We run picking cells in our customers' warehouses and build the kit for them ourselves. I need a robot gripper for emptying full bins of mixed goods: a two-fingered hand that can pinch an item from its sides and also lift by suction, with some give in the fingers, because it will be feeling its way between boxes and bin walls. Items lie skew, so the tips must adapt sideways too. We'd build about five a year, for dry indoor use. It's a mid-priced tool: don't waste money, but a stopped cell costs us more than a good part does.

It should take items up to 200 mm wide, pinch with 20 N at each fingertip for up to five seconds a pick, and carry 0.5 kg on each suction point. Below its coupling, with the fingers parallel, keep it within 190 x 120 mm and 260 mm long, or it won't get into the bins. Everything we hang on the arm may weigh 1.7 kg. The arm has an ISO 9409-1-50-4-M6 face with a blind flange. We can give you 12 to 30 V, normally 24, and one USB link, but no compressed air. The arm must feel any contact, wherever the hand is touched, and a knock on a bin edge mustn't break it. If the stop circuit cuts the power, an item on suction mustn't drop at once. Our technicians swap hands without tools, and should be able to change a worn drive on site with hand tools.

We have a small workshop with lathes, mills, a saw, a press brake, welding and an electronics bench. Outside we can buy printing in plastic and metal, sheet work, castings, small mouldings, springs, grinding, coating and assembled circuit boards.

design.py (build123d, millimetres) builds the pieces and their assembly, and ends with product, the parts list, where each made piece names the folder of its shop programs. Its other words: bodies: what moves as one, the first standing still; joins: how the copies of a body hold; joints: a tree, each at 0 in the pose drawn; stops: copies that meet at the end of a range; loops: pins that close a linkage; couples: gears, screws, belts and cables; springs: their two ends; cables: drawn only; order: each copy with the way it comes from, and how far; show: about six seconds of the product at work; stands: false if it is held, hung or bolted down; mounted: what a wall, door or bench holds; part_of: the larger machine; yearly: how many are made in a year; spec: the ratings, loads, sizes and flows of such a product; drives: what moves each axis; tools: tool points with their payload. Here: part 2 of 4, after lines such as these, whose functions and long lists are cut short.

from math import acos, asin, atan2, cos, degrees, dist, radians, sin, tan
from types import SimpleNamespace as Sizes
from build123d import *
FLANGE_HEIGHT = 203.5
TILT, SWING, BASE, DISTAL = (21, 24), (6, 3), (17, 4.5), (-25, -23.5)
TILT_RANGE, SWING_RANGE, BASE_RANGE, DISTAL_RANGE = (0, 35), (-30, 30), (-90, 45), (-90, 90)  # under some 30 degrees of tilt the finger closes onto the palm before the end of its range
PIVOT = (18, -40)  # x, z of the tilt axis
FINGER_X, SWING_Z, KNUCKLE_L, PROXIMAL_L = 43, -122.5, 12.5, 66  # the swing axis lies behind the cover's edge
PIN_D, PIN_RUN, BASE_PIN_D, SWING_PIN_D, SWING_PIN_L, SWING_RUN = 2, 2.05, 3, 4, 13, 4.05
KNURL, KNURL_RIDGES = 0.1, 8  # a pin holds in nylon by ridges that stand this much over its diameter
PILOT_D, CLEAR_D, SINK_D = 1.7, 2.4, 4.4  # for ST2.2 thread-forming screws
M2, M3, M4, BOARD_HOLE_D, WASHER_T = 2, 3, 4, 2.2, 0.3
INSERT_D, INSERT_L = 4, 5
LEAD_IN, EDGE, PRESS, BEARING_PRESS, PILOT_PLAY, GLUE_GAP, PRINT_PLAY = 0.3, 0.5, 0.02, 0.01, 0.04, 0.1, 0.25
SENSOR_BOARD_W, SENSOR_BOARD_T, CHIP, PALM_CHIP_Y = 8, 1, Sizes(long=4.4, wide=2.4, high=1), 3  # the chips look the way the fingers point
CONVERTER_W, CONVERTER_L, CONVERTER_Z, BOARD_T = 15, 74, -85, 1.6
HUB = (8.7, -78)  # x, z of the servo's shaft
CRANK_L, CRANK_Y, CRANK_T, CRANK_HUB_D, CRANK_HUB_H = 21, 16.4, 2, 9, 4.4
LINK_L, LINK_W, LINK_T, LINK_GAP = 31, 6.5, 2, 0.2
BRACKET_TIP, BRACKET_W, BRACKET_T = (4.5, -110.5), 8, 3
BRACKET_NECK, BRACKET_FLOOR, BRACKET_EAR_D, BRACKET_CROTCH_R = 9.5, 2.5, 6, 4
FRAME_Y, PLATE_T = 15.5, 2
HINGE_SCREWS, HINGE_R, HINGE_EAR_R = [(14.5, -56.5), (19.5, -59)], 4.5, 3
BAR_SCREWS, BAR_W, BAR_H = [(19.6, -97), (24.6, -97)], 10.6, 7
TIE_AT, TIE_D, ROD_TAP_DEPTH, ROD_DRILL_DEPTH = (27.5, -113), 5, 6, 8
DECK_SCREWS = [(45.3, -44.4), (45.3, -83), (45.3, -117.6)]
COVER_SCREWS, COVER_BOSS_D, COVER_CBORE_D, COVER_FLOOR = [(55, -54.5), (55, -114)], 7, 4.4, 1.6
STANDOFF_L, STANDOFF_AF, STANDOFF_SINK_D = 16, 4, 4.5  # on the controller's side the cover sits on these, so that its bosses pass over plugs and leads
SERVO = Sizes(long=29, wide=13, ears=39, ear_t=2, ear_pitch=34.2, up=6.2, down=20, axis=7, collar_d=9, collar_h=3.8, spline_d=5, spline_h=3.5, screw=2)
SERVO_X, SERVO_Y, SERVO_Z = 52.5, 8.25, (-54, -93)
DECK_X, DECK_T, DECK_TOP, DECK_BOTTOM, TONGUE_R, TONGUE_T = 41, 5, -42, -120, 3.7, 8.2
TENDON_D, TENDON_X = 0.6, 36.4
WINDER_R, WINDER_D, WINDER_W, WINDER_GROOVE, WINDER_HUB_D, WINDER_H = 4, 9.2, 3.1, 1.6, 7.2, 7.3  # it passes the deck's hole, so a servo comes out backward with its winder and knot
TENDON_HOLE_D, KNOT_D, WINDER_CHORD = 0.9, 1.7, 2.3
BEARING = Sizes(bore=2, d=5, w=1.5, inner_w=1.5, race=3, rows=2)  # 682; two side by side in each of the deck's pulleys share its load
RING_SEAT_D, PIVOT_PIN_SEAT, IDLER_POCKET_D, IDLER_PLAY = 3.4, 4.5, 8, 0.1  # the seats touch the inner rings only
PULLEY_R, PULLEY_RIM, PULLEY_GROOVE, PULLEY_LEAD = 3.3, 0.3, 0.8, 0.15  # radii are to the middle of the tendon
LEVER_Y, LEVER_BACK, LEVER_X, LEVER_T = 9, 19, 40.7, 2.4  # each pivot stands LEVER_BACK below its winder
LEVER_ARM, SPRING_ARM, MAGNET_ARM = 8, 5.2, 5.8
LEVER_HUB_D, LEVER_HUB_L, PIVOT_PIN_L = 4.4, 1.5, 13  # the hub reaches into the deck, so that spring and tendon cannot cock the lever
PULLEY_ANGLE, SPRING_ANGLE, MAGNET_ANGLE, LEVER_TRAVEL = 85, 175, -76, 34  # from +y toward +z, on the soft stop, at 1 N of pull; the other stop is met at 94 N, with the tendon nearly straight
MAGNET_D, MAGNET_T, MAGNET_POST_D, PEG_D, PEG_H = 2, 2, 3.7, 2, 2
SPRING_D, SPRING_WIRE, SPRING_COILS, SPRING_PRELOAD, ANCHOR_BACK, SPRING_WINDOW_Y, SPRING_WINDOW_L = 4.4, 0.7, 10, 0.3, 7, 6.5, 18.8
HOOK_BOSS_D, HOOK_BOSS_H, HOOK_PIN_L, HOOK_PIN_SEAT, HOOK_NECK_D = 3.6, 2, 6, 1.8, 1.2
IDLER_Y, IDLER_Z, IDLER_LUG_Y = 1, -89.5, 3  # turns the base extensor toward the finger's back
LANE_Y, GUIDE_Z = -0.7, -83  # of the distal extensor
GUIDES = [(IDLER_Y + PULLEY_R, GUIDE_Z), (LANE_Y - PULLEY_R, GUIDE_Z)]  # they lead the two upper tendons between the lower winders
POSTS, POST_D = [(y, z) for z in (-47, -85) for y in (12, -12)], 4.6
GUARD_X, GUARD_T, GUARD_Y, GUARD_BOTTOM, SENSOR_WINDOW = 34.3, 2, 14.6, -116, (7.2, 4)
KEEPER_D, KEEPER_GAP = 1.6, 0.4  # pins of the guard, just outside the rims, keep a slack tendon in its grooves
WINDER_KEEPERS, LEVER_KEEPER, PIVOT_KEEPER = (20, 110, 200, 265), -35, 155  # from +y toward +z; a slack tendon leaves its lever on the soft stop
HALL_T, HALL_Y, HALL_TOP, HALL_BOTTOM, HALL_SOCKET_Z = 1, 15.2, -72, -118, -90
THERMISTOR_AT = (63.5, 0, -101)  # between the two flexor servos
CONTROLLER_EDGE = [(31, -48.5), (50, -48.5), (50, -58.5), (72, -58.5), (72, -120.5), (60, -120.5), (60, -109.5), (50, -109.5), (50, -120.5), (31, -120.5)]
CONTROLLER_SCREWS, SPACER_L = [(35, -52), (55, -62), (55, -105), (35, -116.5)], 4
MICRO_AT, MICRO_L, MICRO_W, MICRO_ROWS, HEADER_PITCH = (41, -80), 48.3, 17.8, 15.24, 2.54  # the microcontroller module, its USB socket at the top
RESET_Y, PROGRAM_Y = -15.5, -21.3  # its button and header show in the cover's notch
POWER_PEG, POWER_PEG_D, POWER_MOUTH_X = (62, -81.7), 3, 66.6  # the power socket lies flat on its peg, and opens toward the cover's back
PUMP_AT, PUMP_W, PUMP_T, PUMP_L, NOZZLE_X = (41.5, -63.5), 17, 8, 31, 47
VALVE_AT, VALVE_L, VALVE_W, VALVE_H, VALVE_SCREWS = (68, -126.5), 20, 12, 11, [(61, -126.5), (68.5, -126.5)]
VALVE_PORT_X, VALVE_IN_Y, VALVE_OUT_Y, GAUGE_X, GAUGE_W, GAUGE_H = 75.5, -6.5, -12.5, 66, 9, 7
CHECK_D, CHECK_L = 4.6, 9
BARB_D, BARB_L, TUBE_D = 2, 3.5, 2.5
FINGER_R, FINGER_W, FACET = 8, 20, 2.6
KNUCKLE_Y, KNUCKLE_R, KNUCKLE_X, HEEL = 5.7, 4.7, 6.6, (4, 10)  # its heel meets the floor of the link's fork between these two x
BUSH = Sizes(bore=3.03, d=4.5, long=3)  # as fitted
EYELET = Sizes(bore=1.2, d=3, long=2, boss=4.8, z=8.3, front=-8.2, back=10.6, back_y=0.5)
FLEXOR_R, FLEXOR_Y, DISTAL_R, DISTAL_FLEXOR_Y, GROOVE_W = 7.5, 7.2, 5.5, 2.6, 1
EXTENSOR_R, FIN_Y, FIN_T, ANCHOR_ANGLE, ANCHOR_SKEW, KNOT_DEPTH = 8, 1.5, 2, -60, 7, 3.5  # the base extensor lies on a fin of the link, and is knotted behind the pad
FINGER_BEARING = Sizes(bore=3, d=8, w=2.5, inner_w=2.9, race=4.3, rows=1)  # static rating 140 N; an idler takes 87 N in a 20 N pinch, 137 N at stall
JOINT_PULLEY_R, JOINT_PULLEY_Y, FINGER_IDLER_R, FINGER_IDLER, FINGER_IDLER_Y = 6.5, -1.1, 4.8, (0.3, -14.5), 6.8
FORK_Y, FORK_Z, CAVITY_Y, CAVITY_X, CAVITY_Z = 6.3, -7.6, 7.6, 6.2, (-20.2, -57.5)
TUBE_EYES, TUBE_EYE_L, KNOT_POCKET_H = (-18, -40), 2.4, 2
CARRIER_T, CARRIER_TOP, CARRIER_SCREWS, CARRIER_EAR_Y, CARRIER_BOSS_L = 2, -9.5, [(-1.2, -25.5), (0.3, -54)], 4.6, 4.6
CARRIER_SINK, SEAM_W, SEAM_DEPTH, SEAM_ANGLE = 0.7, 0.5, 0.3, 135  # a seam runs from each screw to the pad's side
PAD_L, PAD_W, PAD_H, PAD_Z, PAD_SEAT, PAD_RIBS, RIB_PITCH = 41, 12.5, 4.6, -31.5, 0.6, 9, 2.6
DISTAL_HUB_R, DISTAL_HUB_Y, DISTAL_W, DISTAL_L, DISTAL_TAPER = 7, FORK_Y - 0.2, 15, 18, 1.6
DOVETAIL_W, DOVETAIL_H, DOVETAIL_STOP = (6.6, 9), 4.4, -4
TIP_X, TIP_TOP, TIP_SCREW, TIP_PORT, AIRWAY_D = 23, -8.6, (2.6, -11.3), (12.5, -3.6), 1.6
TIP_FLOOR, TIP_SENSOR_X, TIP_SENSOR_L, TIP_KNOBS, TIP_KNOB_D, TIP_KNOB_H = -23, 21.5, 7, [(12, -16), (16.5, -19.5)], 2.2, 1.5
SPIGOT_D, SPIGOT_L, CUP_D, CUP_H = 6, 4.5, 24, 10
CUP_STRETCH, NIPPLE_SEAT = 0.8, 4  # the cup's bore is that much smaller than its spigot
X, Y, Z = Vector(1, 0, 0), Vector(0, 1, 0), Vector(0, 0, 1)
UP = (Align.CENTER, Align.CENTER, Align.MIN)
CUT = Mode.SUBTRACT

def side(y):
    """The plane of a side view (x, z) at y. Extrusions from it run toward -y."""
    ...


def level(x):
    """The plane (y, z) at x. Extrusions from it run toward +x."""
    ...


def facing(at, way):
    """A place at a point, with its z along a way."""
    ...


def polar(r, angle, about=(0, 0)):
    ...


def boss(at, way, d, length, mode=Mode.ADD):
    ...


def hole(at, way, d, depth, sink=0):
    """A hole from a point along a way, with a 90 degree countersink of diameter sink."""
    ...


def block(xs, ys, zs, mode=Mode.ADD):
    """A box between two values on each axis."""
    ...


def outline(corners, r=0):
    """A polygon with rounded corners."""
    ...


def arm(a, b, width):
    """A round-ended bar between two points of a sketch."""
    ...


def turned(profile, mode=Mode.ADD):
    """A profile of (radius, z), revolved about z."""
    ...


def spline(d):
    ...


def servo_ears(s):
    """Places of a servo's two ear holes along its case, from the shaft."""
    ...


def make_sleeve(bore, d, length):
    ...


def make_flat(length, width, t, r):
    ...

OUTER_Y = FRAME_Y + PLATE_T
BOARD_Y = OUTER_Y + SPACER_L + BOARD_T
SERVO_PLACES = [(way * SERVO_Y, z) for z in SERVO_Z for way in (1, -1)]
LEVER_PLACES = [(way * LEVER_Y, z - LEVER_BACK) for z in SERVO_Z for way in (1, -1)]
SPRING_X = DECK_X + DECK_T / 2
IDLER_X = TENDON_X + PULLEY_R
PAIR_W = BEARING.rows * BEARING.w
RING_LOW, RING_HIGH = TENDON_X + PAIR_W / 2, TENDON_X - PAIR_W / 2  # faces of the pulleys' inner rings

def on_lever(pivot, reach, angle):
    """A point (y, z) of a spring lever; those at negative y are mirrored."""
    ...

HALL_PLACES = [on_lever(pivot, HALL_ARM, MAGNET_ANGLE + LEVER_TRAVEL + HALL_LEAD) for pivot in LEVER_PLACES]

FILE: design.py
def make_deck():
    back, seat, spare = DECK_X + DECK_T, SERVO_X - SERVO.ear_t, degrees(LEAD_IN / MAGNET_ARM)
    upper, lower = ([z + SERVO.axis + 0.2, z + SERVO.axis - SERVO.long - 0.2] for z in SERVO_Z)
    slot = (IDLER_Y - 1.2, IDLER_Y + 1.2)
    with BuildPart() as deck:
        block((DECK_X, back), (-FRAME_Y, FRAME_Y), (DECK_TOP, DECK_BOTTOM))
        for zs in ((DECK_TOP, upper[0]), (upper[1], lower[0]), (lower[1], DECK_BOTTOM)):  # seats of the servos' ears
            block((back, seat), (-FRAME_Y, FRAME_Y), zs)
        block((back, seat), (-4.5, 4.5), (DECK_BOTTOM + 1.5, DECK_BOTTOM), CUT)  # room for the knuckle's rear ear, and a slot for the base extensor
        block((FINGER_X + TONGUE_T / 2, seat), slot, (lower[1], DECK_BOTTOM), CUT)
        block((DECK_X, DECK_X + 1), slot, (IDLER_Z, SERVO_Z[1] - ANCHOR_BACK), CUT)  # its groove below the idler
        with BuildSketch(level(FINGER_X)):  # tongue that the finger swings on
            with Locations((0, SWING_Z)):
                Circle(TONGUE_R)
            add(outline([(-TONGUE_R, SWING_Z), (TONGUE_R, SWING_Z), (TONGUE_R + 1.5, DECK_BOTTOM), (TONGUE_R + 1.5, DECK_BOTTOM + 1.5), (-TONGUE_R - 1.5, DECK_BOTTOM + 1.5), (-TONGUE_R - 1.5, DECK_BOTTOM)]))
        extrude(amount=TONGUE_T / 2, both=True)
        hole((FINGER_X - TONGUE_T / 2, 0, SWING_Z), X, SWING_RUN, TONGUE_T)
        for y, z in POSTS:  # they carry the guard, which keeps slack tendon on the winders
            boss((DECK_X, y, z), -X, POST_D, DECK_X - GUARD_X)
            hole((GUARD_X, y, z), X, PILOT_D, 8.5)
        for y, z in GUIDES:
            boss((DECK_X, y, z), -X, 3.6, DECK_X - RING_LOW - 0.05)
        with BuildSketch(level(DECK_X)):  # pockets of the levers' hubs, open to the springs' windows
            for y, z in LEVER_PLACES:
                arm((y / 2, z), (y, z), LEVER_HUB_D + 2 * EDGE)
        extrude(amount=LEVER_X + LEVER_HUB_L + 0.05 - DECK_X, mode=CUT)
        with BuildSketch(side(IDLER_Y)):  # lugs of the idler
            arm((IDLER_X, IDLER_Z), (SPRING_X, IDLER_Z), 3.7)
        extrude(amount=IDLER_LUG_Y, both=True)
        hole((IDLER_X, IDLER_Y - PAIR_W / 2 - IDLER_PLAY, IDLER_Z), Y, IDLER_POCKET_D, PAIR_W + 2 * IDLER_PLAY)
        with BuildSketch(side(IDLER_Y)):  # relief round the seat on each lug
            with Locations((IDLER_X, IDLER_Z)):
                Circle(IDLER_POCKET_D / 2)
                Circle(RING_SEAT_D / 2, mode=CUT)
        extrude(amount=PAIR_W / 2 + IDLER_PLAY + PRINT_PLAY, both=True, mode=CUT)
        hole((IDLER_X, IDLER_Y - IDLER_LUG_Y - 1, IDLER_Z), Y, PIN_D, 2 * IDLER_LUG_Y + 1)
        hole((IDLER_X, IDLER_Y + IDLER_LUG_Y, IDLER_Z), Y, 5, 1.5)  # room to set the pin
        for y, z in SERVO_PLACES:
            hole((back, y, z), -X, WINDER_D + 0.4, back - TENDON_X)
            for along in servo_ears(SERVO):
                hole((seat, y, z + along), -X, PILOT_D, 6)
        for z in SERVO_Z:  # window of two springs, and the hole of their anchor pin
            with BuildSketch(level(DECK_X - 1)):
                with Locations((0, z - ANCHOR_BACK + PIN_D)):
                    RectangleRounded(2 * SPRING_WINDOW_Y, SPRING_WINDOW_L, 1.5, align=(Align.CENTER, Align.MAX))
            extrude(amount=DECK_T + 1, mode=CUT)
            hole((SPRING_X, -FRAME_Y, z - ANCHOR_BACK), Y, PIN_D, 2 * FRAME_Y)
        for y, z in LEVER_PLACES + GUIDES:
            hole((RING_LOW, y, z), X, PIN_D, back - RING_LOW + 0.5)
        for pivot in LEVER_PLACES:  # slots whose ends stop the levers
            with BuildSketch(level(DECK_X)):
                SlotArc(Edge.make_three_point_arc(*(on_lever(pivot, MAGNET_ARM, MAGNET_ANGLE + turn) for turn in (spare, LEVER_TRAVEL / 2, LEVER_TRAVEL - spare))), PEG_D + 2 * LEAD_IN)
            extrude(amount=PEG_H, mode=CUT)
        for way in (1, -1):
            for x, z in DECK_SCREWS:
                hole((x, way * FRAME_Y, z), -way * Y, PILOT_D, 5.4)
    return deck.part


def keeper_places():
    """Places (y, z) round the winders, at the wrap of each lever's two pulleys, and between the two guides."""
    winder, pulley = (rim + KEEPER_GAP + KEEPER_D / 2 for rim in (WINDER_D / 2, PULLEY_R + PULLEY_RIM))
    places = [on_lever(shaft, winder, angle) for shaft in SERVO_PLACES for angle in WINDER_KEEPERS]
    for pivot in LEVER_PLACES:
        places += [on_lever(on_lever(pivot, LEVER_ARM, PULLEY_ANGLE), pulley, LEVER_KEEPER), on_lever(pivot, pulley, PIVOT_KEEPER)]
    return places + [polar(pulley, degrees(acos(dist(*GUIDES) / 2 / pulley)), GUIDES[1])]


def make_tendon_guard():
    with BuildPart() as guard:
        with BuildSketch(level(GUARD_X)):
            add(outline([(-GUARD_Y, DECK_TOP - 1), (GUARD_Y, DECK_TOP - 1), (GUARD_Y, GUARD_BOTTOM), (-GUARD_Y, GUARD_BOTTOM)], 2))
            with Locations(SERVO_PLACES):
                Circle(2.7, mode=CUT)
            for y, z in HALL_PLACES:  # notches for the Hall sensors
                with Locations((y * (1 + 2 / abs(y)), z)):
                    Rectangle(*SENSOR_WINDOW, mode=CUT)
            with Locations([(0, z - 11) for z in SERVO_Z]):
                RectangleRounded(14, 8, 2, mode=CUT)
        extrude(amount=-GUARD_T)
        for y, z in LEVER_PLACES + GUIDES:
            boss((GUARD_X, y, z), X, RING_SEAT_D, RING_HIGH - GUARD_X - PRINT_PLAY)
            hole((RING_HIGH, y, z), -X, PIN_RUN, GUARD_T + 1)
        for y, z in keeper_places():
            boss((GUARD_X, y, z), X, KEEPER_D, RING_LOW - GUARD_X)
        boss((GUARD_X, IDLER_Y, IDLER_Z), X, KEEPER_D, TENDON_X - PULLEY_RIM - KEEPER_GAP - GUARD_X)  # the idler's keeper
        for y, z in POSTS:
            hole((GUARD_X, y, z), -X, CLEAR_D, GUARD_T)
    return guard.part


def make_winder():
    """Its top lies on z = 0. The groove takes three turns; the tendon passes through the core, and its knot sits in the counterbore."""
    r, root, flange = WINDER_D / 2, WINDER_R - TENDON_D / 2, (WINDER_W - WINDER_GROOVE) / 2
    with BuildPart() as winder:
        turned([(1.1, 0), (r, 0), (r, 0.15 - flange), (root, -flange), (root, flange - WINDER_W), (r, flange - WINDER_W - 0.15), (r, -WINDER_W), (WINDER_HUB_D / 2, -WINDER_W), (WINDER_HUB_D / 2, -WINDER_H), (1.1, -WINDER_H)])
        extrude(Plane.XY.offset(-WINDER_SEAT) * spline(SERVO.spline_d + 0.06), -WINDER_H, mode=CUT)
        hole((0, 0, -WINDER_H), Z, SERVO.spline_d - 2 * LEAD_IN, 0.5, sink=SERVO.spline_d + LEAD_IN)
        hole((-r, WINDER_CHORD, -WINDER_W / 2), X, TENDON_HOLE_D, WINDER_D)
        hole((-r, WINDER_CHORD, -WINDER_W / 2), X, KNOT_D, r - 1.5)
    return winder.part


WINDER_X = TENDON_X - WINDER_W / 2
WINDER_SEAT = SERVO_X - SERVO.up - SERVO.collar_h - SERVO.spline_h - WINDER_X
PULLEY_AT, SPRING_AT, MAGNET_AT = polar(LEVER_ARM, PULLEY_ANGLE), polar(SPRING_ARM, SPRING_ANGLE), polar(MAGNET_ARM, MAGNET_ANGLE)
MAGNET_X = GUARD_X + 0.4


def make_spring_lever():
    """Pivots about x; its underside lies on x = 0."""
    with BuildPart() as lever:
        with BuildSketch(level(0)):
            Circle(2.6)
            for at, width in ((PULLEY_AT, 4.2), (SPRING_AT, 4.2), (MAGNET_AT, MAGNET_POST_D)):
                arm((0, 0), at, width)
        extrude(amount=-LEVER_T)
        for at in ((0, 0), PULLEY_AT):
            boss((0, *at), -X, RING_SEAT_D, LEVER_X - RING_LOW - 0.05)
        boss((0, 0, 0), X, LEVER_HUB_D, LEVER_HUB_L)
        boss((0, *MAGNET_AT), -X, MAGNET_POST_D, LEVER_X - MAGNET_X)
        boss((0, *MAGNET_AT), X, PEG_D, PEG_H)
        boss((0, *SPRING_AT), X, HOOK_BOSS_D, HOOK_BOSS_H)
        hole((MAGNET_X - LEVER_X, *MAGNET_AT), X, MAGNET_D + 0.1, MAGNET_T)
        for at, d in (((0, 0), PIN_RUN), (PULLEY_AT, PIN_D), (SPRING_AT, PIN_D)):
            hole((HOOK_BOSS_H, *at), -X, d, HOOK_BOSS_H + LEVER_T + 1)
    return lever.part


def make_spring_lever_mirrored():
    with BuildPart() as lever:
        add(make_spring_lever())
        mirror(about=Plane.XZ, mode=Mode.REPLACE)
    return lever.part


SPRING_FITTED = LEVER_BACK - ANCHOR_BACK - SPRING_AT[1] + (PIN_D + HOOK_NECK_D) / 2  # inside its loops, over the anchor pin and the hook pin's neck


def make_lever_spring():
    return make_sleeve(SPRING_D - 2 * SPRING_WIRE, SPRING_D, SPRING_FITTED)


def make_pulley(r, bearing):
    """A ring with a groove for the tendon, pressed onto one ball bearing or a pair."""
    bore, half, rim, root, flank = (bearing.d - BEARING_PRESS) / 2, bearing.rows * bearing.w / 2, r + PULLEY_RIM, r - TENDON_D / 2, PULLEY_GROOVE / 2
    with BuildPart() as pulley:
        turned([(bore, PULLEY_LEAD - half), (bore + PULLEY_LEAD, -half), (rim, -half), (rim, -flank), (root, -flank), (root, flank), (rim, flank), (rim, half), (bore, half)])
    return pulley.part


def make_guide_pulley():
    return make_pulley(PULLEY_R, BEARING)


def make_joint_pulley():
    return make_pulley(JOINT_PULLEY_R, FINGER_BEARING)


def make_idler_pulley():
    return make_pulley(FINGER_IDLER_R, FINGER_BEARING)


def make_inner_ring(b):
    with BuildPart() as ring:
        with Locations((0, 0, b.w / 2)):
            Cylinder(b.race / 2, b.inner_w)
            Cylinder(b.bore / 2, b.inner_w, mode=CUT)
    return ring.part


def make_outer_ring(b, flanged=False):
    with BuildPart() as ring:
        Cylinder(b.d / 2, b.w, align=UP)
        if flanged:
            Cylinder(b.flange_d / 2, b.flange_t, align=UP)
        Cylinder(b.race / 2 + 0.03, b.w, align=UP, mode=CUT)
        for z, way in ((0, Z), (b.w, -Z)):
            hole((0, 0, z), way, (b.d + b.race) / 2 + 0.3, 0.3)  # shields
    return ring.part


def hall_outline():
    return outline([(-HALL_Y, HALL_TOP), (HALL_Y, HALL_TOP), (HALL_Y, HALL_BOTTOM), (-HALL_Y, HALL_BOTTOM)], 1.5)


def make_board(shape, t, holes, d):
    with BuildPart() as board:
        extrude(shape, t)
        for at in holes:
            hole((*at, 0), Z, d, t)
    return board.part


def make_hall_board():
    """Its x and y are the module's y and z."""
    return make_board(hall_outline(), HALL_T, POSTS[2:], BOARD_HOLE_D)


def controller_outline():
    return outline([(-x, z) for x, z in CONTROLLER_EDGE], 1)


def make_controller_board():
    """Its x is the module's -x, its y the module's z."""
    with BuildPart() as board:
        add(make_board(controller_outline(), BOARD_T, [(-x, z) for x, z in CONTROLLER_SCREWS], BOARD_HOLE_D))
        hole((-POWER_PEG[0], POWER_PEG[1], 0), Z, POWER_PEG_D, BOARD_T)
    return board.part


def make_microcontroller():
    """The module's board; its top lies on z = 0, its USB socket toward +y."""
    with BuildPart() as module:
        with BuildSketch():
            RectangleRounded(MICRO_W, MICRO_L, 1)
        extrude(amount=-BOARD_T)
        block((-3.8, 3.8), (MICRO_L / 2 - 5.5, MICRO_L / 2), (0, 2.6))
        with BuildSketch():  # processor
            Rectangle(7, 7, rotation=45)
        extrude(amount=0.9)
        with GridLocations(MICRO_ROWS, HEADER_PITCH, 2, 17):  # solder joints
            Cone(0.85, 0.3, 1.2, align=UP)
    return module.part


def make_pin_strip():
    return make_flat(HEADER_PITCH, 17 * HEADER_PITCH, HEADER_PITCH, 0.3)


def make_program_header():
    with BuildPart() as header:
        add(make_flat(3 * HEADER_PITCH, 2 * HEADER_PITCH, HEADER_PITCH, 0.3))
        with GridLocations(HEADER_PITCH, HEADER_PITCH, 3, 2):
            Box(0.6, 0.6, 6.5, align=UP)
    return header.part


def make_reset_button():
    with BuildPart() as button:
        add(make_flat(6, 6, 2, 0.5))
        Cylinder(1.7, 3, align=UP)
    return button.part


def make_thermistor():
    return make_flat(2 * SERVO_Y - SERVO.wide - 0.1, 5, 6, 1)


# Vacuum

def barb(at, way):
    boss(at, way, BARB_D, BARB_L)
    hole(Vector(at) + way * BARB_L, -way, 1, BARB_L + 2)


def make_pump():
    """Flat diaphragm pump; the suction nozzle points along z."""
    with BuildPart() as pump:
        with BuildSketch():
            RectangleRounded(PUMP_W, PUMP_T, 1.5)
        extrude(amount=PUMP_L / 2, both=True)
        block((0, 1), (-PUMP_T, PUMP_T), (-PUMP_L / 2, 0), CUT)  # the motor lies beside the pump head
        block((0, 1), (-2, 2), (-PUMP_L / 2, 0))
        barb((NOZZLE_X - PUMP_AT[0], 0, PUMP_L / 2), Z)
        hole((-4, 0, -PUMP_L / 2), Z, 1.2, 3)  # exhaust
    return pump.part


TEE_H, TEE_D = 6.5, 3.6


def make_tee():
    with BuildPart() as tee:
        Cylinder(TEE_D / 2, TEE_H, align=UP)
        boss((0, 0, TEE_H - 1.6), X, BARB_D, TEE_D / 2 + BARB_L)
        barb((0, 0, TEE_H), Z)
        hole((0, 0, TEE_H - 1.6), X, 1, TEE_D / 2 + BARB_L)
        hole((0, 0, 0), Z, 1, TEE_H)
        hole((0, 0, 0), Z, BARB_D - 0.06, BARB_L)
    return tee.part


def make_valve():
    """Its mounting face lies on y = 0. Both barbs stand on top, far from the finger; the vacuum sensor sits on the far face, on the cup's side of the seat."""
    port = VALVE_PORT_X - VALVE_AT[0]
    with BuildPart() as valve:
        with BuildSketch(side(VALVE_W)):
            RectangleRounded(VALVE_L, VALVE_H, 1)
        extrude(amount=VALVE_W)
        for y in (VALVE_IN_Y, VALVE_OUT_Y):
            barb((port, y + FRAME_Y, VALVE_H / 2), Z)
        barb((GAUGE_X - VALVE_AT[0], VALVE_W, 0), Y)
        for x, z in VALVE_SCREWS:
            hole((x - VALVE_AT[0], 0, 0), Y, M2, 4.5)
        hole((port, VALVE_W / 2, -VALVE_H / 2), Z, 1.2, 2)  # vent
    return valve.part


def make_check_valve():
    """Sits on a valve's inlet, and lets air pass only toward the pump."""
    with BuildPart() as check:
        Cylinder(CHECK_D / 2, CHECK_L, align=UP)
        chamfer(check.edges().filter_by(GeomType.CIRCLE), EDGE)
        barb((0, 0, CHECK_L), Z)
        hole((0, 0, 0), Z, 1, CHECK_L)
        hole((0, 0, 0), Z, BARB_D - 0.06, BARB_L)
    return check.part


def make_vacuum_sensor():
    with BuildPart() as sensor:
        add(make_flat(GAUGE_W, GAUGE_W, GAUGE_H, 1))
        hole((0, 0, 0), Z, BARB_D - 0.03, BARB_L + 1)
    return sensor.part


# Finger

EYELETS = [(EYELET.back, EYELET.back_y), (EYELET.front, LANE_Y), (EYELET.front, FLEXOR_Y), (EYELET.front, -FLEXOR_Y)]  # one for each tendon
EYELET_ZS = [KNUCKLE_L - EYELET.long / 2, *[EYELET.z] * 3]  # the base extensor's is level with the swing axis, so that its pull does not hold a swung finger out
FIN_R, LAND_Y = EXTENSOR_R + 0.4, KNUCKLE_Y - BUSH.long

def make_knuckle():
    """Bends about y at its origin, on two bushes, and swings about x on the deck's tongue."""
    top, room, fork = EYELET.z + EYELET.long, FIN_R + 0.4, TONGUE_T / 2 + 0.2
    toe, heel = (tuple(Vector(x, FORK_Z).rotate(Axis.Z, BASE_RANGE[1]))[:2] for x in HEEL)
    with BuildPart() as knuckle:
        with BuildSketch(level(0)):  # ears
            with Locations((0, KNUCKLE_L)):
                Circle(TONGUE_R - 0.2)
            add(outline([(-KNUCKLE_Y, top), (KNUCKLE_Y, top), polar(TONGUE_R - 0.2, 30, (0, KNUCKLE_L)), polar(TONGUE_R - 0.2, 150, (0, KNUCKLE_L))]))
        extrude(amount=KNUCKLE_X, both=True)
        chamfer(knuckle.faces().sort_by(Axis.X)[-1].edges().filter_by(GeomType.CIRCLE), EDGE)
        with BuildSketch(side(KNUCKLE_Y)):
            Circle(KNUCKLE_R)
            add(outline([(-KNUCKLE_R, 0), polar(KNUCKLE_R, -75), toe, heel, (heel[0], top), (-KNUCKLE_X, top), (-KNUCKLE_X, KNUCKLE_R)]))
        extrude(amount=2 * KNUCKLE_Y)
        with BuildSketch(side(LAND_Y)):  # room for the fin, the joint pulley and the base extensor
            Circle(room)
            add(outline([(0, -room), (2 * room, -room), (2 * room, EYELET.z), (fork + 2, EYELET.z), (0, 0)]))
        extrude(amount=2 * LAND_Y, mode=CUT)
        with BuildSketch(Plane.XY.offset(EYELET.z)):  # bar of the three front eyelets
            arm(*EYELETS[2:], EYELET.boss)
            add(outline([*EYELETS[2:], (-fork, -KNUCKLE_Y), (-fork, KNUCKLE_Y)]))
        extrude(amount=EYELET.long)
        block((-fork, fork), (-FINGER_W, FINGER_W), (KNUCKLE_L - TONGUE_R - 0.5, 2 * KNUCKLE_L), CUT)
        block((-fork, fork), (-LAND_Y, LAND_Y), (0, top), CUT)
        boss((*EYELETS[0], EYELET.z), Z, EYELET.boss, EYELET_ZS[0] + EYELET.long - EYELET.z)  # it stands clear of the swing pin's end
        for at, z in zip(EYELETS, EYELET_ZS):
            hole((*at, EYELET.z), Z, EYELET.d + GLUE_GAP, z + EYELET.long - EYELET.z)
        hole((-KNUCKLE_X, 0, KNUCKLE_L), X, SWING_PIN_D, 2 * KNUCKLE_X, sink=SWING_PIN_D + LEAD_IN)
        hole((0, -KNUCKLE_Y, 0), Y, BUSH.d, 2 * KNUCKLE_Y)
    return knuckle.part


def make_eyelet():
    """Polished ceramic, its bore rounded from face to face."""
    bore, mouth = EYELET.bore / 2, EYELET.d / 2 - 0.3
    with BuildPart() as eyelet:
        with BuildSketch(Plane.XZ):
            with BuildLine():
                Polyline((mouth, 0), (EYELET.d / 2, 0), (EYELET.d / 2, EYELET.long), (mouth, EYELET.long))
                ThreePointArc((mouth, EYELET.long), (bore, EYELET.long / 2), (mouth, 0))
            make_face()
        revolve(axis=Axis.Z)
    return eyelet.part


TUBE_AT = (3.5, -FINGER_W / 2 - TUBE_D / 2 - 0.1)
FINGER_LANES = (FINGER_IDLER_Y, JOINT_PULLEY_Y, -FINGER_IDLER_Y)
ANCHOR_AT = Vector(EXTENSOR_R, FIN_Y, 0).rotate(Axis.Y, -ANCHOR_ANGLE)  # the base extensor leaves the fin here, along the tangent
ANCHOR_WAY = (-Z).rotate(Axis.X, ANCHOR_SKEW).rotate(Axis.Y, -ANCHOR_ANGLE)
ANCHOR_L = (CARRIER_T - FINGER_R - ANCHOR_AT.X) / ANCHOR_WAY.X


def make_proximal_link():
    half, slot, idler = FINGER_W / 2, FINGER_BEARING.inner_w / 2 + 0.1, FINGER_IDLER[0] + FINGER_IDLER_R + 0.7
    with BuildPart() as link:
        with BuildSketch(side(half)):
            arm((0, 0), (0, -PROXIMAL_L), 2 * FINGER_R)
        extrude(amount=FINGER_W)
        chamfer(link.faces().filter_by(Axis.Y).edges(), 0.9)
        with BuildSketch(Plane.XY.offset(FORK_Z)):  # facets along the back
            for way in (1, -1):
                add(outline([(FINGER_R - FACET - 1, way * (half + 1)), (FINGER_R + 1, way * (half - FACET - 1)), (FINGER_R + 1, way * (half + 1))]))
        extrude(amount=-PROXIMAL_L - FORK_Z, mode=CUT)
        block((-FINGER_R, FINGER_R), (-KNUCKLE_Y - 0.2, KNUCKLE_Y + 0.2), (FORK_Z, FINGER_R), CUT)
        block((-FINGER_R, FINGER_R), (-FORK_Y, FORK_Y), (CAVITY_Z[1], -PROXIMAL_L - FINGER_R), CUT)
        block((-FINGER_R, CAVITY_X), (-CAVITY_Y, CAVITY_Y), CAVITY_Z, CUT)
        block((-FINGER_R, CARRIER_T - FINGER_R), (-CAVITY_Y, CAVITY_Y), (CARRIER_TOP, CAVITY_Z[0]), CUT)
        for way in (1, -1):  # grooves of the two flexors on the cheeks, and the pockets of their idlers
            with BuildSketch(side(way * FLEXOR_Y)):
                Circle(FINGER_R + 0.6)
                Circle(FLEXOR_R - TENDON_D / 2, mode=CUT)
            extrude(amount=GROOVE_W / 2, both=True, mode=CUT)
            with BuildSketch(side(way * FINGER_IDLER_Y)):
                add(outline([(-FINGER_R, 0), (idler, 0), (idler, CAVITY_Z[0]), (-FINGER_R, CAVITY_Z[0])]))
                Circle(FINGER_R + 0.01, mode=CUT)
            extrude(amount=slot, both=True, mode=CUT)
        block((-FINGER_R, idler), (JOINT_PULLEY_Y - slot, JOINT_PULLEY_Y + slot), (FORK_Z, CAVITY_Z[0]), CUT)
        boss((0, FIN_Y - FIN_T / 2, 0), Y, 2 * FIN_R, FIN_T)  # fin, its groove and the knot's seat
        with BuildSketch(side(FIN_Y)):
            Circle(FIN_R + 0.2)
            Circle(EXTENSOR_R - TENDON_D / 2, mode=CUT)
            Rectangle(3 * FIN_R, 2 * FIN_R, align=(Align.CENTER, Align.MAX), rotation=ANCHOR_ANGLE, mode=CUT)
        extrude(amount=PULLEY_GROOVE / 2, both=True, mode=CUT)
        hole(ANCHOR_AT - ANCHOR_WAY * 3, ANCHOR_WAY, TENDON_HOLE_D, ANCHOR_L + 3)
        hole(ANCHOR_AT + ANCHOR_WAY * (ANCHOR_L - KNOT_DEPTH), ANCHOR_WAY, KNOT_D, KNOT_DEPTH + 1)
        for z in TUBE_EYES:  # eyes for the vacuum tube
            boss((TUBE_AT[0], TUBE_AT[1], z), -Z, TUBE_D + 2.1, TUBE_EYE_L)
            block((TUBE_AT[0] - 1.8, TUBE_AT[0] + 1.8), (TUBE_AT[1], 0.5 - half), (z, z - TUBE_EYE_L))
            hole((TUBE_AT[0], TUBE_AT[1], z), -Z, TUBE_D + 0.1, TUBE_EYE_L)
        for (x, z), d in (((0, 0), BASE_PIN_D), (FINGER_IDLER, BASE_PIN_D), ((0, -PROXIMAL_L), PIN_D)):
            hole((x, -half, z), Y, d, FINGER_W)
        for way in (1, -1):
            for x, z in CARRIER_SCREWS:
                hole((x, way * half, z), -way * Y, SINK_D, CARRIER_SINK)
                hole((x, way * (half - CARRIER_SINK), z), -way * Y, CLEAR_D, half - CAVITY_Y, sink=SINK_D)
                with BuildSketch(side(way * half)):
                    arm((x, z), polar(2 * FINGER_R, SEAM_ANGLE, (x, z)), SEAM_W)
                extrude(amount=way * SEAM_DEPTH, mode=CUT)
    return link.part


def make_pad_carrier():
    half = CAVITY_Y - 0.2
    with BuildPart() as carrier:
        block((-FINGER_R, CARRIER_T - FINGER_R), (-half, half), (CARRIER_TOP - 0.2, CAVITY_Z[1] + 0.2))
        for way in (1, -1):
            for x, z in CARRIER_SCREWS:
                with BuildSketch(side(way * half)):
                    arm((x, z), (2.2 - FINGER_R, z), 4.4)
                extrude(amount=way * (half - CARRIER_EAR_Y))
                boss((x, way * half, z), -way * Y, 4.4, CARRIER_BOSS_L)
                hole((x, way * half, z), -way * Y, PILOT_D, CARRIER_BOSS_L)
        with BuildSketch(level(-FINGER_R)):
            with Locations((0, PAD_Z)):
                SlotOverall(PAD_L + 0.3, PAD_W + 0.3, rotation=90)
        extrude(amount=PAD_SEAT, mode=CUT)
    return carrier.part


def make_grip_pad():
    with BuildPart() as pad:
        with BuildSketch():
            SlotOverall(PAD_L, PAD_W)
        extrude(amount=PAD_H)
        fillet(pad.edges().group_by(Axis.Z)[-1], PAD_H - 1)
        with BuildSketch(Plane.XZ):  # ribs
            with Locations((0, PAD_H + 0.1)), GridLocations(RIB_PITCH, 0, PAD_RIBS, 1):
                Circle(0.7)
        extrude(amount=PAD_W, both=True, mode=CUT)
    return pad.part


def dovetail(play):
    low, high = (w / 2 - play for w in DOVETAIL_W)
    return outline([(-low, -DISTAL_L), (low, -DISTAL_L), (high, DOVETAIL_H - DISTAL_L - play), (-high, DOVETAIL_H - DISTAL_L - play)])


def make_distal_link():
    r, shoulder, floor = DISTAL_HUB_R, -FINGER_R - 0.4, DOVETAIL_H - DISTAL_L
    with BuildPart() as link:
        with BuildSketch(Plane.XY.offset(shoulder)):
            RectangleRounded(2 * r, DISTAL_W, 2)
        extrude(amount=-DISTAL_L - shoulder)
        extrude(side(DISTAL_W) * outline([(-r, shoulder), (DISTAL_TAPER - r, -DISTAL_L), (-r, -DISTAL_L)]), 2 * DISTAL_W, mode=CUT)
        with BuildSketch(side(DISTAL_HUB_Y)):
            Circle(r)
            Rectangle(2 * r, -shoulder, align=(Align.CENTER, Align.MAX))
        extrude(amount=2 * DISTAL_HUB_Y)
        for y in (-DISTAL_FLEXOR_Y, 0, DISTAL_FLEXOR_Y):  # each tendon runs round its groove, down a hole, and is knotted under the tip
            with BuildSketch(side(y)):
                Circle(r + 0.6)
                Circle(DISTAL_R - TENDON_D / 2, mode=CUT)
            extrude(amount=GROOVE_W / 2, both=True, mode=CUT)
            hole((0, y, floor), Z, TENDON_HOLE_D, -floor - DISTAL_R)
        block((-KNOT_D, KNOT_D), (-DISTAL_FLEXOR_Y - KNOT_D, DISTAL_FLEXOR_Y + KNOT_D), (floor, floor + KNOT_POCKET_H), CUT)
        extrude(level(DOVETAIL_STOP) * dovetail(0), r - DOVETAIL_STOP, mode=CUT)
        hole((0, -DISTAL_HUB_Y, 0), Y, PIN_RUN, 2 * DISTAL_HUB_Y)
        hole((r, *TIP_SCREW), -X, PILOT_D, 5.4)
    return link.part


AIRWAY_Z = DOVETAIL_H / 2 - DISTAL_L
NIPPLE_WAY = Vector(0, *polar(1, 135))  # it slants out of the tip's side, clear of the finger when that is bent back
NIPPLE_AT = Vector(*TIP_PORT, AIRWAY_Z) + NIPPLE_WAY * 1.4
SPIGOT = [(SPIGOT_D / 2, 0), (SPIGOT_D / 2, -2), (SPIGOT_D / 2 + 0.7, -2), (SPIGOT_D / 2 - 0.2, -SPIGOT_L)]


def make_suction_tip():
    """Slides into the distal link's dovetail, and leads the vacuum from its nipple to the cup."""
    r = DISTAL_HUB_R
    with BuildPart() as tip:
        with BuildSketch(side(DISTAL_W / 2)):
            add(outline([(r, TIP_TOP), (TIP_X - 6, TIP_TOP), (TIP_X, TIP_TOP - 5), (TIP_X, TIP_FLOOR), (TIP_X - 7, TIP_FLOOR), (TIP_X - 10, -DISTAL_L), (r, -DISTAL_L)]))
        extrude(amount=DISTAL_W)
        chamfer([e for e in tip.faces().filter_by(Axis.Y).edges() if e.center().X > r + 0.1], 1)
        for x, z in TIP_KNOBS:  # the sensor's lead is laid over these
            boss((x, 0, z), Y, TIP_KNOB_D, DISTAL_W / 2 + TIP_KNOB_H)
        fillet(tip.edges().group_by(Axis.Y)[-1], 0.7)
        block((TIP_SENSOR_X - TIP_SENSOR_L / 2 - GLUE_GAP, TIP_X), (-SENSOR_BOARD_W / 2 - GLUE_GAP, SENSOR_BOARD_W / 2 + GLUE_GAP), (TIP_FLOOR, TIP_FLOOR + SENSOR_BOARD_T), CUT)  # seat of the sensor, which looks past the cup
        extrude(level(DOVETAIL_STOP + 0.2) * dovetail(PRINT_PLAY), r - DOVETAIL_STOP - 0.2)
        turned([(radius, z - DISTAL_L) for radius, z in [(0, 0), *SPIGOT, (0, -SPIGOT_L)]])
        hole(NIPPLE_AT, NIPPLE_WAY, BARB_D + GLUE_GAP, 2 * NIPPLE_SEAT)  # airway
        hole(NIPPLE_AT, -NIPPLE_WAY, AIRWAY_D, 2.2)
        hole((0, 0, AIRWAY_Z), Vector(*TIP_PORT).normalized(), AIRWAY_D - 0.1, Vector(*TIP_PORT).length)
        hole((0, 0, AIRWAY_Z + 1), -Z, 3, DOVETAIL_H + SPIGOT_L)
        hole((TIP_PORT[0], TIP_SCREW[0], TIP_TOP), -Z, 2, TIP_TOP - TIP_SCREW[1])  # sight hole over the screw's counterbore
        hole((r, *TIP_SCREW), X, CLEAR_D, 2)
        hole((r + 2, *TIP_SCREW), X, SINK_D + 0.2, TIP_X)
    return tip.part


def make_nipple():
    """Takes the vacuum tube"""
    r, top = BARB_D / 2, NIPPLE_SEAT + BARB_L
    with BuildPart() as nipple:
        turned([(0.5, 0), (r, 0), (r, top - 1.5), (r + 0.15, top - 1.5), (r - 0.25, top), (0.5, top)])
    return nipple.part


def make_suction_cup():
    r = CUP_D / 2
    with BuildPart() as cup:
        with BuildSketch(Plane.XZ):
            with BuildLine():
                Polyline((r - 5.5, -SPIGOT_L), *((radius - CUP_STRETCH / 2, z) for radius, z in SPIGOT[::-1]), (r - 3.5, 0))
                Spline((r - 3.5, 0), (r - 1, -1.3), (r - 0.3, -4), (r - 1, -7.2), (r, -CUP_H))
                Line((r, -CUP_H), (r - 0.8, -CUP_H))
                Spline((r - 0.8, -CUP_H), (r - 2.2, -7.2), (r - 2.4, -5.3), (r - 5.5, -SPIGOT_L))
            make_face()
        revolve(axis=Axis.Z)
    return cup.part


# Standard parts

def cross_recess(top, head_d):
    for xs, ys in ((0.27, 0.06), (0.06, 0.27)):
        block((-xs * head_d, xs * head_d), (-ys * head_d, ys * head_d), (top, top - 0.17 * head_d), CUT)


def make_screw(d, length, head, socket=0, pointed=False):
    """head: its profile from the shank to the rim of its top. socket: across flats, or 0 for a cross recess."""
    tip = [(0.2, -length), (d / 2, 0.8 * d - length)] if pointed else [(0.38 * d, -length), (d / 2, 0.12 * d - length)]
    top = head[-1][1]
    with BuildPart() as screw:
        turned([(0, -length), *tip, *head, (0, top)])
        if socket:
            with BuildSketch(Plane.XY.offset(top)):
                RegularPolygon(socket / 2, 6, major_radius=False)
            extrude(amount=-0.4 * d, mode=CUT)
        else:
            cross_recess(top, 2 * max(r for r, z in head))
    return screw.part


def pan_screw(d, length, head_d, head_h, pointed=False):
    return make_screw(d, length, [(d / 2, 0), (head_d / 2, 0), (head_d / 2, head_h / 2), (0.43 * head_d, 0.8 * head_h), (0.31 * head_d, head_h)], pointed=pointed)


def sunk_screw(d, length, head_d, socket=0, pointed=False):
    return make_screw(d, length, [(d / 2, (d - head_d) / 2), (head_d / 2, 0)], socket, pointed)


def make_dowel(d, length):
    with BuildPart() as dowel:
        Cylinder(d / 2, length, align=UP)
        chamfer(dowel.edges().filter_by(GeomType.CIRCLE), d / 10)
    return dowel.part


def make_knurled_pin(d, length, knurl):
    """knurl: from and to, counted from the end that goes in first."""
    with BuildPart() as pin:
        add(make_dowel(d, length))
        ridges = [polar(r, 360 * (k + part) / KNURL_RIDGES) for k in range(KNURL_RIDGES) for r, part in (((d + KNURL) / 2, 0), (d / 2 - KNURL, 0.5))]
        extrude(Plane.XY.offset(knurl[0]) * outline(ridges), knurl[1] - knurl[0])
    return pin.part


def make_hook_pin():
    """The spring's loop lies in its neck."""
    with BuildPart() as pin:
        add(make_knurled_pin(PIN_D, HOOK_PIN_L, (0.3, 3.6)))
        with BuildSketch(Plane.XY.offset(SPRING_X - LEVER_X + HOOK_PIN_SEAT)):
            Circle(PIN_D)
            Circle(HOOK_NECK_D / 2, mode=CUT)
        extrude(amount=SPRING_WIRE / 2 + 0.1, both=True, mode=CUT)
    return pin.part


def make_standoff():
    with BuildPart() as standoff:
        Cylinder(0.59 * STANDOFF_AF, STANDOFF_L, align=UP)
        chamfer(standoff.edges().filter_by(GeomType.CIRCLE), LEAD_IN)
        with BuildSketch():
            RegularPolygon(STANDOFF_AF / 2, 6, major_radius=False)
        extrude(amount=STANDOFF_L, mode=Mode.INTERSECT)
        for z, way in ((0, Z), (STANDOFF_L, -Z)):
            hole((0, 0, z), way, M2, 5)
    return standoff.part


def make_bush():
    with BuildPart() as bush:
        Cylinder(BUSH.d / 2, BUSH.long, align=UP)
        chamfer(bush.edges().filter_by(GeomType.CIRCLE), 0.2)
        Cylinder(BUSH.bore / 2, BUSH.long, align=UP, mode=CUT)
    return bush.part


def make_insert():
    with BuildPart() as insert:
        boss((0, 0, 0), -Z, INSERT_D, INSERT_L)
        hole((0, 0, 0), -Z, M3, INSERT_L)
    return insert.part


# Where each copy sits, on which body, what it is joined to, and in which order it goes in

COPIES, JOINS, JOINTS, STOPS, LOOPS, COUPLES, SPRINGS, DRIVES, TOOLS, CABLES = ([] for _ in range(10))
HANDS = ("right", "left")
WORLD = Pos(0, 0, FLANGE_HEIGHT)


def put(piece, body, place):
    name = f"{piece}-{sum(copy[0] == piece for copy in COPIES) + 1}"
    COPIES.append((piece, name, body, place))
    return name


def placed(piece, shape):
    return [place * shape for kind, name, body, place in COPIES if kind == piece]


def point(frame, at=(0, 0, 0)):
    return [round(v, 4) for v in (frame * Pos(*at)).position]


def toward(frame, way):
    return [round(v, 6) for v in (frame * Pos(*way)).position - frame.position]


def step(copies, frame=None, way=None, travel=20):
    copies = [copies] if isinstance(copies, str) else copies
    return {"put": copies, "from": toward(frame, way), "travel": travel} if way else {"put": copies}


def group(name, steps, frame, way, travel=20):
    return [{"group": name, "steps": steps}, step(f"@{name}", frame, way, travel)]


def fit(piece, body, frame, spots, way, travel=20, join=None):
    """One step: copies whose z points along the way that they come from. join: (copy, how)."""
    copies = [put(piece, body, frame * facing(at, way)) for at in spots]
    JOINS.extend([copy, *join] for copy in copies if join)
    return step(copies, frame, way, travel)


def hinge(name, on, moves, frame, at, axis, span=None, now=0):
    JOINTS.append({"name": name, "type": "hinge", "on": on, "moves": moves, "at": point(frame, at), "axis": toward(frame, axis), **({"range": [limit - now for limit in span]} if span else {})})


def pulley(piece, name, on, frame, at, axis, way, travel=20):
    """A pulley on its ball bearings, free on a hinge of its own. Gives the inner rings and the steps."""
    place = frame * facing(at, axis)
    kind, sizes = ("Pulley bearing", BEARING) if piece == "Guide pulley" else ("Finger bearing", FINGER_BEARING)
    faces = [place * Pos(0, 0, (sizes.rows / 2 - row - 1) * sizes.w) for row in range(sizes.rows)]
    bearings, ring = [[put(f"{kind} inner", on, face), put(f"{kind} outer", name, face)] for face in faces], put(piece, name, place)
    JOINS.extend([outer, ring, "press"] for inner, outer in bearings)  # a light press, with retaining compound
    hinge(name, on, name, frame, at, axis)
    steps = [step(bearings[0]), step(ring, frame, axis, 5), *(step(second, frame, -axis, 5) for second in bearings[1:])]
    return [inner for inner, outer in bearings], group(name, steps, frame, way, travel)


def frames(k):
    """Places of one half of the body, and of its module, knuckle, proximal and distal link."""
    half = WORLD * Rot(0, 0, 180 * k)
    module = half * Pos(PIVOT[0], 0, PIVOT[1]) * Rot(0, -TILT[k], 0) * Pos(-PIVOT[0], 0, -PIVOT[1])
    knuckle = module * Pos(FINGER_X, 0, SWING_Z) * Rot(SWING[k], 0, 0) * Pos(0, 0, -KNUCKLE_L)
    proximal = knuckle * Rot(0, -BASE[k], 0)
    return half, module, knuckle, proximal, proximal * Pos(0, 0, -PROXIMAL_L) * Rot(0, -DISTAL[k], 0)


def build_finger(k):
    """Steps that build one finger and pin it to its deck."""
    hand, (half, M, K, P, D) = HANDS[k], frames(k)
    module, knuckle, proximal, distal = (f"{hand} {link}" for link in ("module", "knuckle", "proximal", "distal"))
    link, cross, end = put("Proximal link", proximal, P), put("Knuckle", knuckle, K), put("Distal link", distal, D)
    base_pin, idler_pin, distal_pin = (put(pin, proximal, P * facing((x, -FINGER_W / 2, z), Y)) for pin, (x, z) in (("Base pin", (0, 0)), ("Base pin", FINGER_IDLER), ("Finger pin", (0, -PROXIMAL_L))))
    JOINS.extend([pin, link, "press"] for pin in (base_pin, idler_pin, distal_pin))
    steps = [step(link)]
    for n, y in enumerate(FINGER_LANES, 1):
        steps += pulley("Idler pulley", f"{hand} finger idler {n}", proximal, P, (FINGER_IDLER[0], y, FINGER_IDLER[1]), Y, -X)[1]
    steps.append(step(idler_pin, P, Y, 25))
    inside = [step(cross), *(fit("Bush", knuckle, K, [(0, way * LAND_Y, 0)], way * Y, 8, (cross, "press")) for way in (1, -1)),
              fit("Eyelet", knuckle, K, [(*at, z) for at, z in zip(EYELETS, EYELET_ZS)], Z, 12, (cross, "glue")),
              *pulley("Joint pulley", f"{hand} joint pulley", proximal, K, (0, JOINT_PULLEY_Y, 0), Y, -Z)[1]]
    steps += [*group(knuckle, inside, P, Z), step(base_pin, P, Y, 25), step(end, P, -Z, 25), step(distal_pin, P, Y, 25)]
    carrier, pad = put("Pad carrier", proximal, P), put("Grip pad", proximal, P * Location(Plane((PAD_SEAT - FINGER_R, 0, PAD_Z), Z, -X)))
    steps += [step(carrier, P, -X), *(fit("Sunk screw", proximal, P, [(x, way * (FINGER_W / 2 - CARRIER_SINK), z) for x, z in CARRIER_SCREWS], way * Y) for way in (1, -1)), step(pad, P, -X)]
    tip, cup = put("Suction tip", distal, D), put("Suction cup", distal, D * Pos(0, 0, -DISTAL_L))
    sensor = put("Tip sensor", distal, D * Location(Plane((TIP_SENSOR_X, 0, TIP_FLOOR), Y, Z)))
    steps += [*group(f"{hand} tip", [step(tip), fit("Nipple", distal, D, [NIPPLE_AT], NIPPLE_WAY, 8, (tip, "glue"))], D, X), fit("Short screw", distal, D, [(DISTAL_HUB_R + 2, *TIP_SCREW)], X, 25), step(sensor, D, X), step(cup, D, -Z)]
    JOINS.extend([[pad, carrier, "glue"], [sensor, tip, "glue"], [cup, tip, "snap"]])  # the cup is stretched over a barb
    swing_pin = put("Swing pin", knuckle, K * facing((SWING_PIN_L / 2, 0, KNUCKLE_L), -X))
    JOINS.append([swing_pin, cross, "press"])
    hinge(f"{hand} swing", module, knuckle, K, (0, 0, KNUCKLE_L), X, SWING_RANGE, SWING[k])
    hinge(f"{hand} base", knuckle, proximal, P, (0, 0, 0), -Y, BASE_RANGE, BASE[k])
    STOPS.append({"joint": f"{hand} base", "at": BASE_RANGE[1] - BASE[k], "between": [link, cross]})
    hinge(f"{hand} distal", proximal, distal, D, (0, 0, 0), -Y, DISTAL_RANGE, DISTAL[k])
    TOOLS.append({"on": cup, "at": point(D, (0, 0, -DISTAL_L - CUP_H)), "payload_kg": 0.5})  # hanging from the cup, which holds 17 N
    return [*group(f"{hand} finger", steps, K, -Z), step(swing_pin, M, -X)]


# Each servo's tendon, in the order of SERVO_PLACES: its name, the joint that its winder follows, and its lever arm there (+ pulls outward).
# A flexor's winder turns through 640 of its servo's 900 degrees; the rest is 18 mm of cord, with which the servo takes up stretch and the bedding of the knots.
SWING_ARM = FLEXOR_Y - TENDON_D / 2
TENDONS = [("base extensor", "base", EXTENSOR_R), ("distal extensor", "distal", DISTAL_R), ("flexor 1", "swing", SWING_ARM), ("flexor 2", "base", -FLEXOR_R)]

def build_module(k):
    """Steps that build one finger module, without its cover."""
    hand, M = HANDS[k], frames(k)[1]
    module = f"{hand} module"
    deck = put("Deck", module, M)
    inner, steps = pulley("Guide pulley", f"{hand} idler", module, M, (IDLER_X, IDLER_Y, IDLER_Z), Y, -X)
    steps = [step(deck), *steps, fit("Idler pin", module, M, [(IDLER_X, IDLER_Y - IDLER_LUG_Y, IDLER_Z)], Y, 25, (deck, "press"))]
    steps.append(fit("Anchor pin", module, M, [(SPRING_X, -FINGER_W / 2, z - ANCHOR_BACK) for z in SERVO_Z], Y, 30, (deck, "press")))
    steps.append(fit("Pivot pin", module, M, [(DECK_X + PIVOT_PIN_SEAT, y, z) for y, z in LEVER_PLACES + GUIDES], -X, 20, (deck, "press")))
    for (tendon, *_), (y, z) in zip(TENDONS, LEVER_PLACES):
        name, way = f"{hand} {tendon} lever", 1 if y > 0 else -1
        lever = put("Spring lever" if y > 0 else "Spring lever mirrored", name, M * Pos(LEVER_X, y, z))
        roller, hook, magnet = (on_lever((y, z), *arm) for arm in ((LEVER_ARM, PULLEY_ANGLE), (SPRING_ARM, SPRING_ANGLE), (MAGNET_ARM, MAGNET_ANGLE)))
        pins = [fit(pin, name, M, [at], out, 8, (lever, "press")) for pin, at, out in (("Lever pin", (LEVER_X, *roller), -X), ("Hook pin", (LEVER_X - HOOK_PIN_SEAT, *hook), X))]
        hinge(name, module, name, M, (LEVER_X, y, z), way * X, (0, LEVER_TRAVEL))
        inners, wheel = pulley("Guide pulley", f"{hand} {tendon} spring pulley", name, M, (TENDON_X, *roller), X, -X, 8)
        JOINS.extend([inner, pins[0]["put"][0], "press"] for inner in inners)
        steps += group(name, [step(lever), *pins, fit("Magnet", name, M, [(MAGNET_X + MAGNET_T, *magnet)], -X, 5, (lever, "glue")), *wheel], M, -X)
        STOPS.extend({"joint": name, "at": at, "between": [lever, deck]} for at in (0, LEVER_TRAVEL))
        start = (SPRING_X, hook[0], hook[1] - HOOK_NECK_D / 2)
        spring = put("Lever spring", module, M * Pos(*start))
        SPRINGS.append({"copy": spring, "from": [module, point(M, Vector(start) + Z * SPRING_FITTED)], "to": [name, point(M, start)]})
        steps += [step(spring, M, X), *pulley("Guide pulley", f"{hand} {tendon} guide", module, M, (TENDON_X, y, z), X, -X)[1]]
    for n, (y, z) in enumerate(GUIDES, 1):
        steps += pulley("Guide pulley", f"{hand} guide {n}", module, M, (TENDON_X, y, z), X, -X)[1]
    finger = build_finger(k)
    servos = []
    for (tendon, joint, reach), (y, z) in zip(TENDONS, SERVO_PLACES):
        name, place = f"{hand} {tendon} winder", M * Location(Plane((SERVO_X, y, z), Z, -X))
        case, output, winder = put("Tendon servo", module, place), put("Tendon servo output", name, place), put("Winder", name, place * Pos(0, 0, SERVO_X - WINDER_X))
        hinge(name, module, name, M, (TENDON_X, y, z), X * (1 if y > 0 else -1))
        COUPLES.append({"follows": name, "drive": f"{hand} {joint}", "ratio": round(reach / WINDER_R, 3), "cable": True})
        steps += [step([case, output], M, X, 25), fit("Short screw", module, M, [(SERVO_X, y, z + along) for along in servo_ears(SERVO)], X, 30),
                  step(winder, M, -X), fit("Long M2 screw", name, M, [(WINDER_X, y, z)], -X)]
        servos.append([case, output])
    # All four servos share the three joints. A 20 N pinch takes 75 N in each flexor and 85 N in the distal extensor, for a short time only: the thermistor then eases the grip.
    # Closing, the tendons give 2.5 N m at the base and 1.3 at the distal joint. Opening, one tendon pulls; swinging, one flexor, as hard as the base extensor can balance.
    balanced = EXTENSOR_R / (FLEXOR_R + JOINT_PULLEY_R)
    DRIVES.extend({"joint": f"{hand} {joint}", "by": by, "rated": round(TENDON_PULL * reach / 2000, 2), "peak": round(TENDON_PULL * reach / 1000, 2), "speed": 360, **more} for joint, by, reach, more in (
        ("swing", servos[2], SWING_ARM * balanced, {"with": f"{hand} base"}), ("base", servos[0], EXTENSOR_R, {}), ("distal", servos[1], DISTAL_R, {"with": f"{hand} base"})))
    thermistor = put("Thermistor", module, M * Pos(*THERMISTOR_AT) * Rot(0, 0, 90))
    steps += [step(thermistor, M, X), *finger]
    JOINS.append([thermistor, servos[2][0], "glue"])
    face = GUARD_X - GUARD_T
    steps += [step(put("Tendon guard", module, M), M, -X), step(put("Hall board", module, M * Location(level(face - HALL_T))), M, -X),
              fit("Long screw", module, M, [(face - HALL_T * (z < HALL_TOP), y, z) for y, z in POSTS], -X)]
    flat = lambda y: M * Location(side(y))
    screws = lambda piece, spots, y: fit(piece, module, M, [(x, y, z) for x, z in spots], Y * (1 if y > 0 else -1))
    pump_plate, valve = put("Pump plate", module, flat(-FRAME_Y)), put("Valve", module, M * Pos(VALVE_AT[0], -FRAME_Y, VALVE_AT[1]))
    hinge_block, gauge = put("Hinge block", module, M), fit("Vacuum sensor", module, M, [(GAUGE_X, VALVE_W - FRAME_Y, VALVE_AT[1])], Y, 8, (valve, "press"))
    check = fit("Check valve", module, M, [(VALVE_PORT_X, VALVE_IN_Y, VALVE_TOP)], Z, 8, (valve, "press"))
    controller = put("Controller board", module, M * Location(Plane((0, OUTER_Y + SPACER_L, 0), -X, Y)))
    micro, top = M * Location(Plane((MICRO_AT[0], BOARD_Y, MICRO_AT[1]), -X, Y)), HEADER_PITCH + BOARD_T
    strips = [put("Pin strip", module, micro * Pos(way * MICRO_ROWS / 2, 0)) for way in (1, -1)]
    on_top = [put(piece, module, micro * Pos(0, y, top)) for piece, y in (("Microcontroller", 0), ("Reset button", RESET_Y), ("Program header", PROGRAM_Y))]
    JOINS.extend([*([strip, controller, "solder"] for strip in strips), *([part, on_top[0], "solder"] for part in strips + on_top[1:])])
    steps += [step(pump_plate, M, -Y), screws("Sunk screw", DECK_SCREWS, -OUTER_Y),
              *group(f"{hand} hinge", [step(hinge_block), fit("Hinge sleeve", module, M, [(PIVOT[0], 0, PIVOT[1])], Y, 40, (hinge_block, "glue"))], M, Y, 40),
              step([put("Cross bar", module, M), put("Tie rod", module, M * facing((TIE_AT[0], 0, TIE_AT[1]), Y))], M, Y, 40),
              screws("Sunk screw", HINGE_SCREWS + BAR_SCREWS, -OUTER_Y), screws("M2 screw", [TIE_AT], -OUTER_Y),
              *group(f"{hand} board plate", [step(put("Board plate", module, flat(OUTER_Y))), fit("Standoff screw", module, M, [(x, FRAME_Y, z) for x, z in COVER_SCREWS], -Y), screws("Standoff", COVER_SCREWS, OUTER_Y)], M, Y),
              screws("Sunk screw", DECK_SCREWS + HINGE_SCREWS, OUTER_Y),
              step(put("Link bracket", module, M), M, Y), screws("Long screw", BAR_SCREWS, OUTER_Y + BRACKET_FLOOR), screws("Long M2 screw", [TIE_AT], OUTER_Y + BRACKET_FLOOR),
              *group(f"{hand} valve", [step(valve), gauge, check], M, X, 30), screws("M2 screw", VALVE_SCREWS, -OUTER_Y),
              screws("Spacer", CONTROLLER_SCREWS, OUTER_Y), *group(f"{hand} controller", [step(controller), step(strips + on_top, M, Y)], M, Y),
              screws("Washer", CONTROLLER_SCREWS, BOARD_Y), screws("Long M2 screw", CONTROLLER_SCREWS, BOARD_Y + WASHER_T)]
    if hand == "right":  # one pump serves both cups
        pump, tee = put("Pump", module, M * Pos(PUMP_AT[0], PUMP_Y, PUMP_AT[1])), put("Tee", module, M * Pos(NOZZLE_X, PUMP_Y, TEE_Z))
        JOINS.extend([[pump, deck, "glue"], [tee, pump, "press"]])  # the pump sticks on foam tape in the plate's window, and peels off
        steps += group("pump", [step(pump), step(tee, M, Z, 8)], M, -Y)
    return steps


PUMP_Y, TEE_Z, VALVE_TOP = -FRAME_Y - PUMP_T / 2, PUMP_AT[1] + PUMP_L / 2, VALVE_AT[1] + VALVE_H / 2
TENDON_PULL = 470 / WINDER_R  # N, from the servo's 0.47 N m


def linkage(tilt):
    """The crank's pin and the bracket's pin (x, z) at a tilt."""
    reach, lean = dist(PIVOT, BRACKET_TIP), degrees(atan2(BRACKET_TIP[1] - PIVOT[1], BRACKET_TIP[0] - PIVOT[0]))
    tip = polar(reach, lean + tilt, PIVOT)
    span = dist(HUB, tip)
    return polar(CRANK_L, degrees(atan2(tip[1] - HUB[1], tip[0] - HUB[0]) - acos((span ** 2 + CRANK_L ** 2 - LINK_L ** 2) / (2 * span * CRANK_L))), HUB), tip
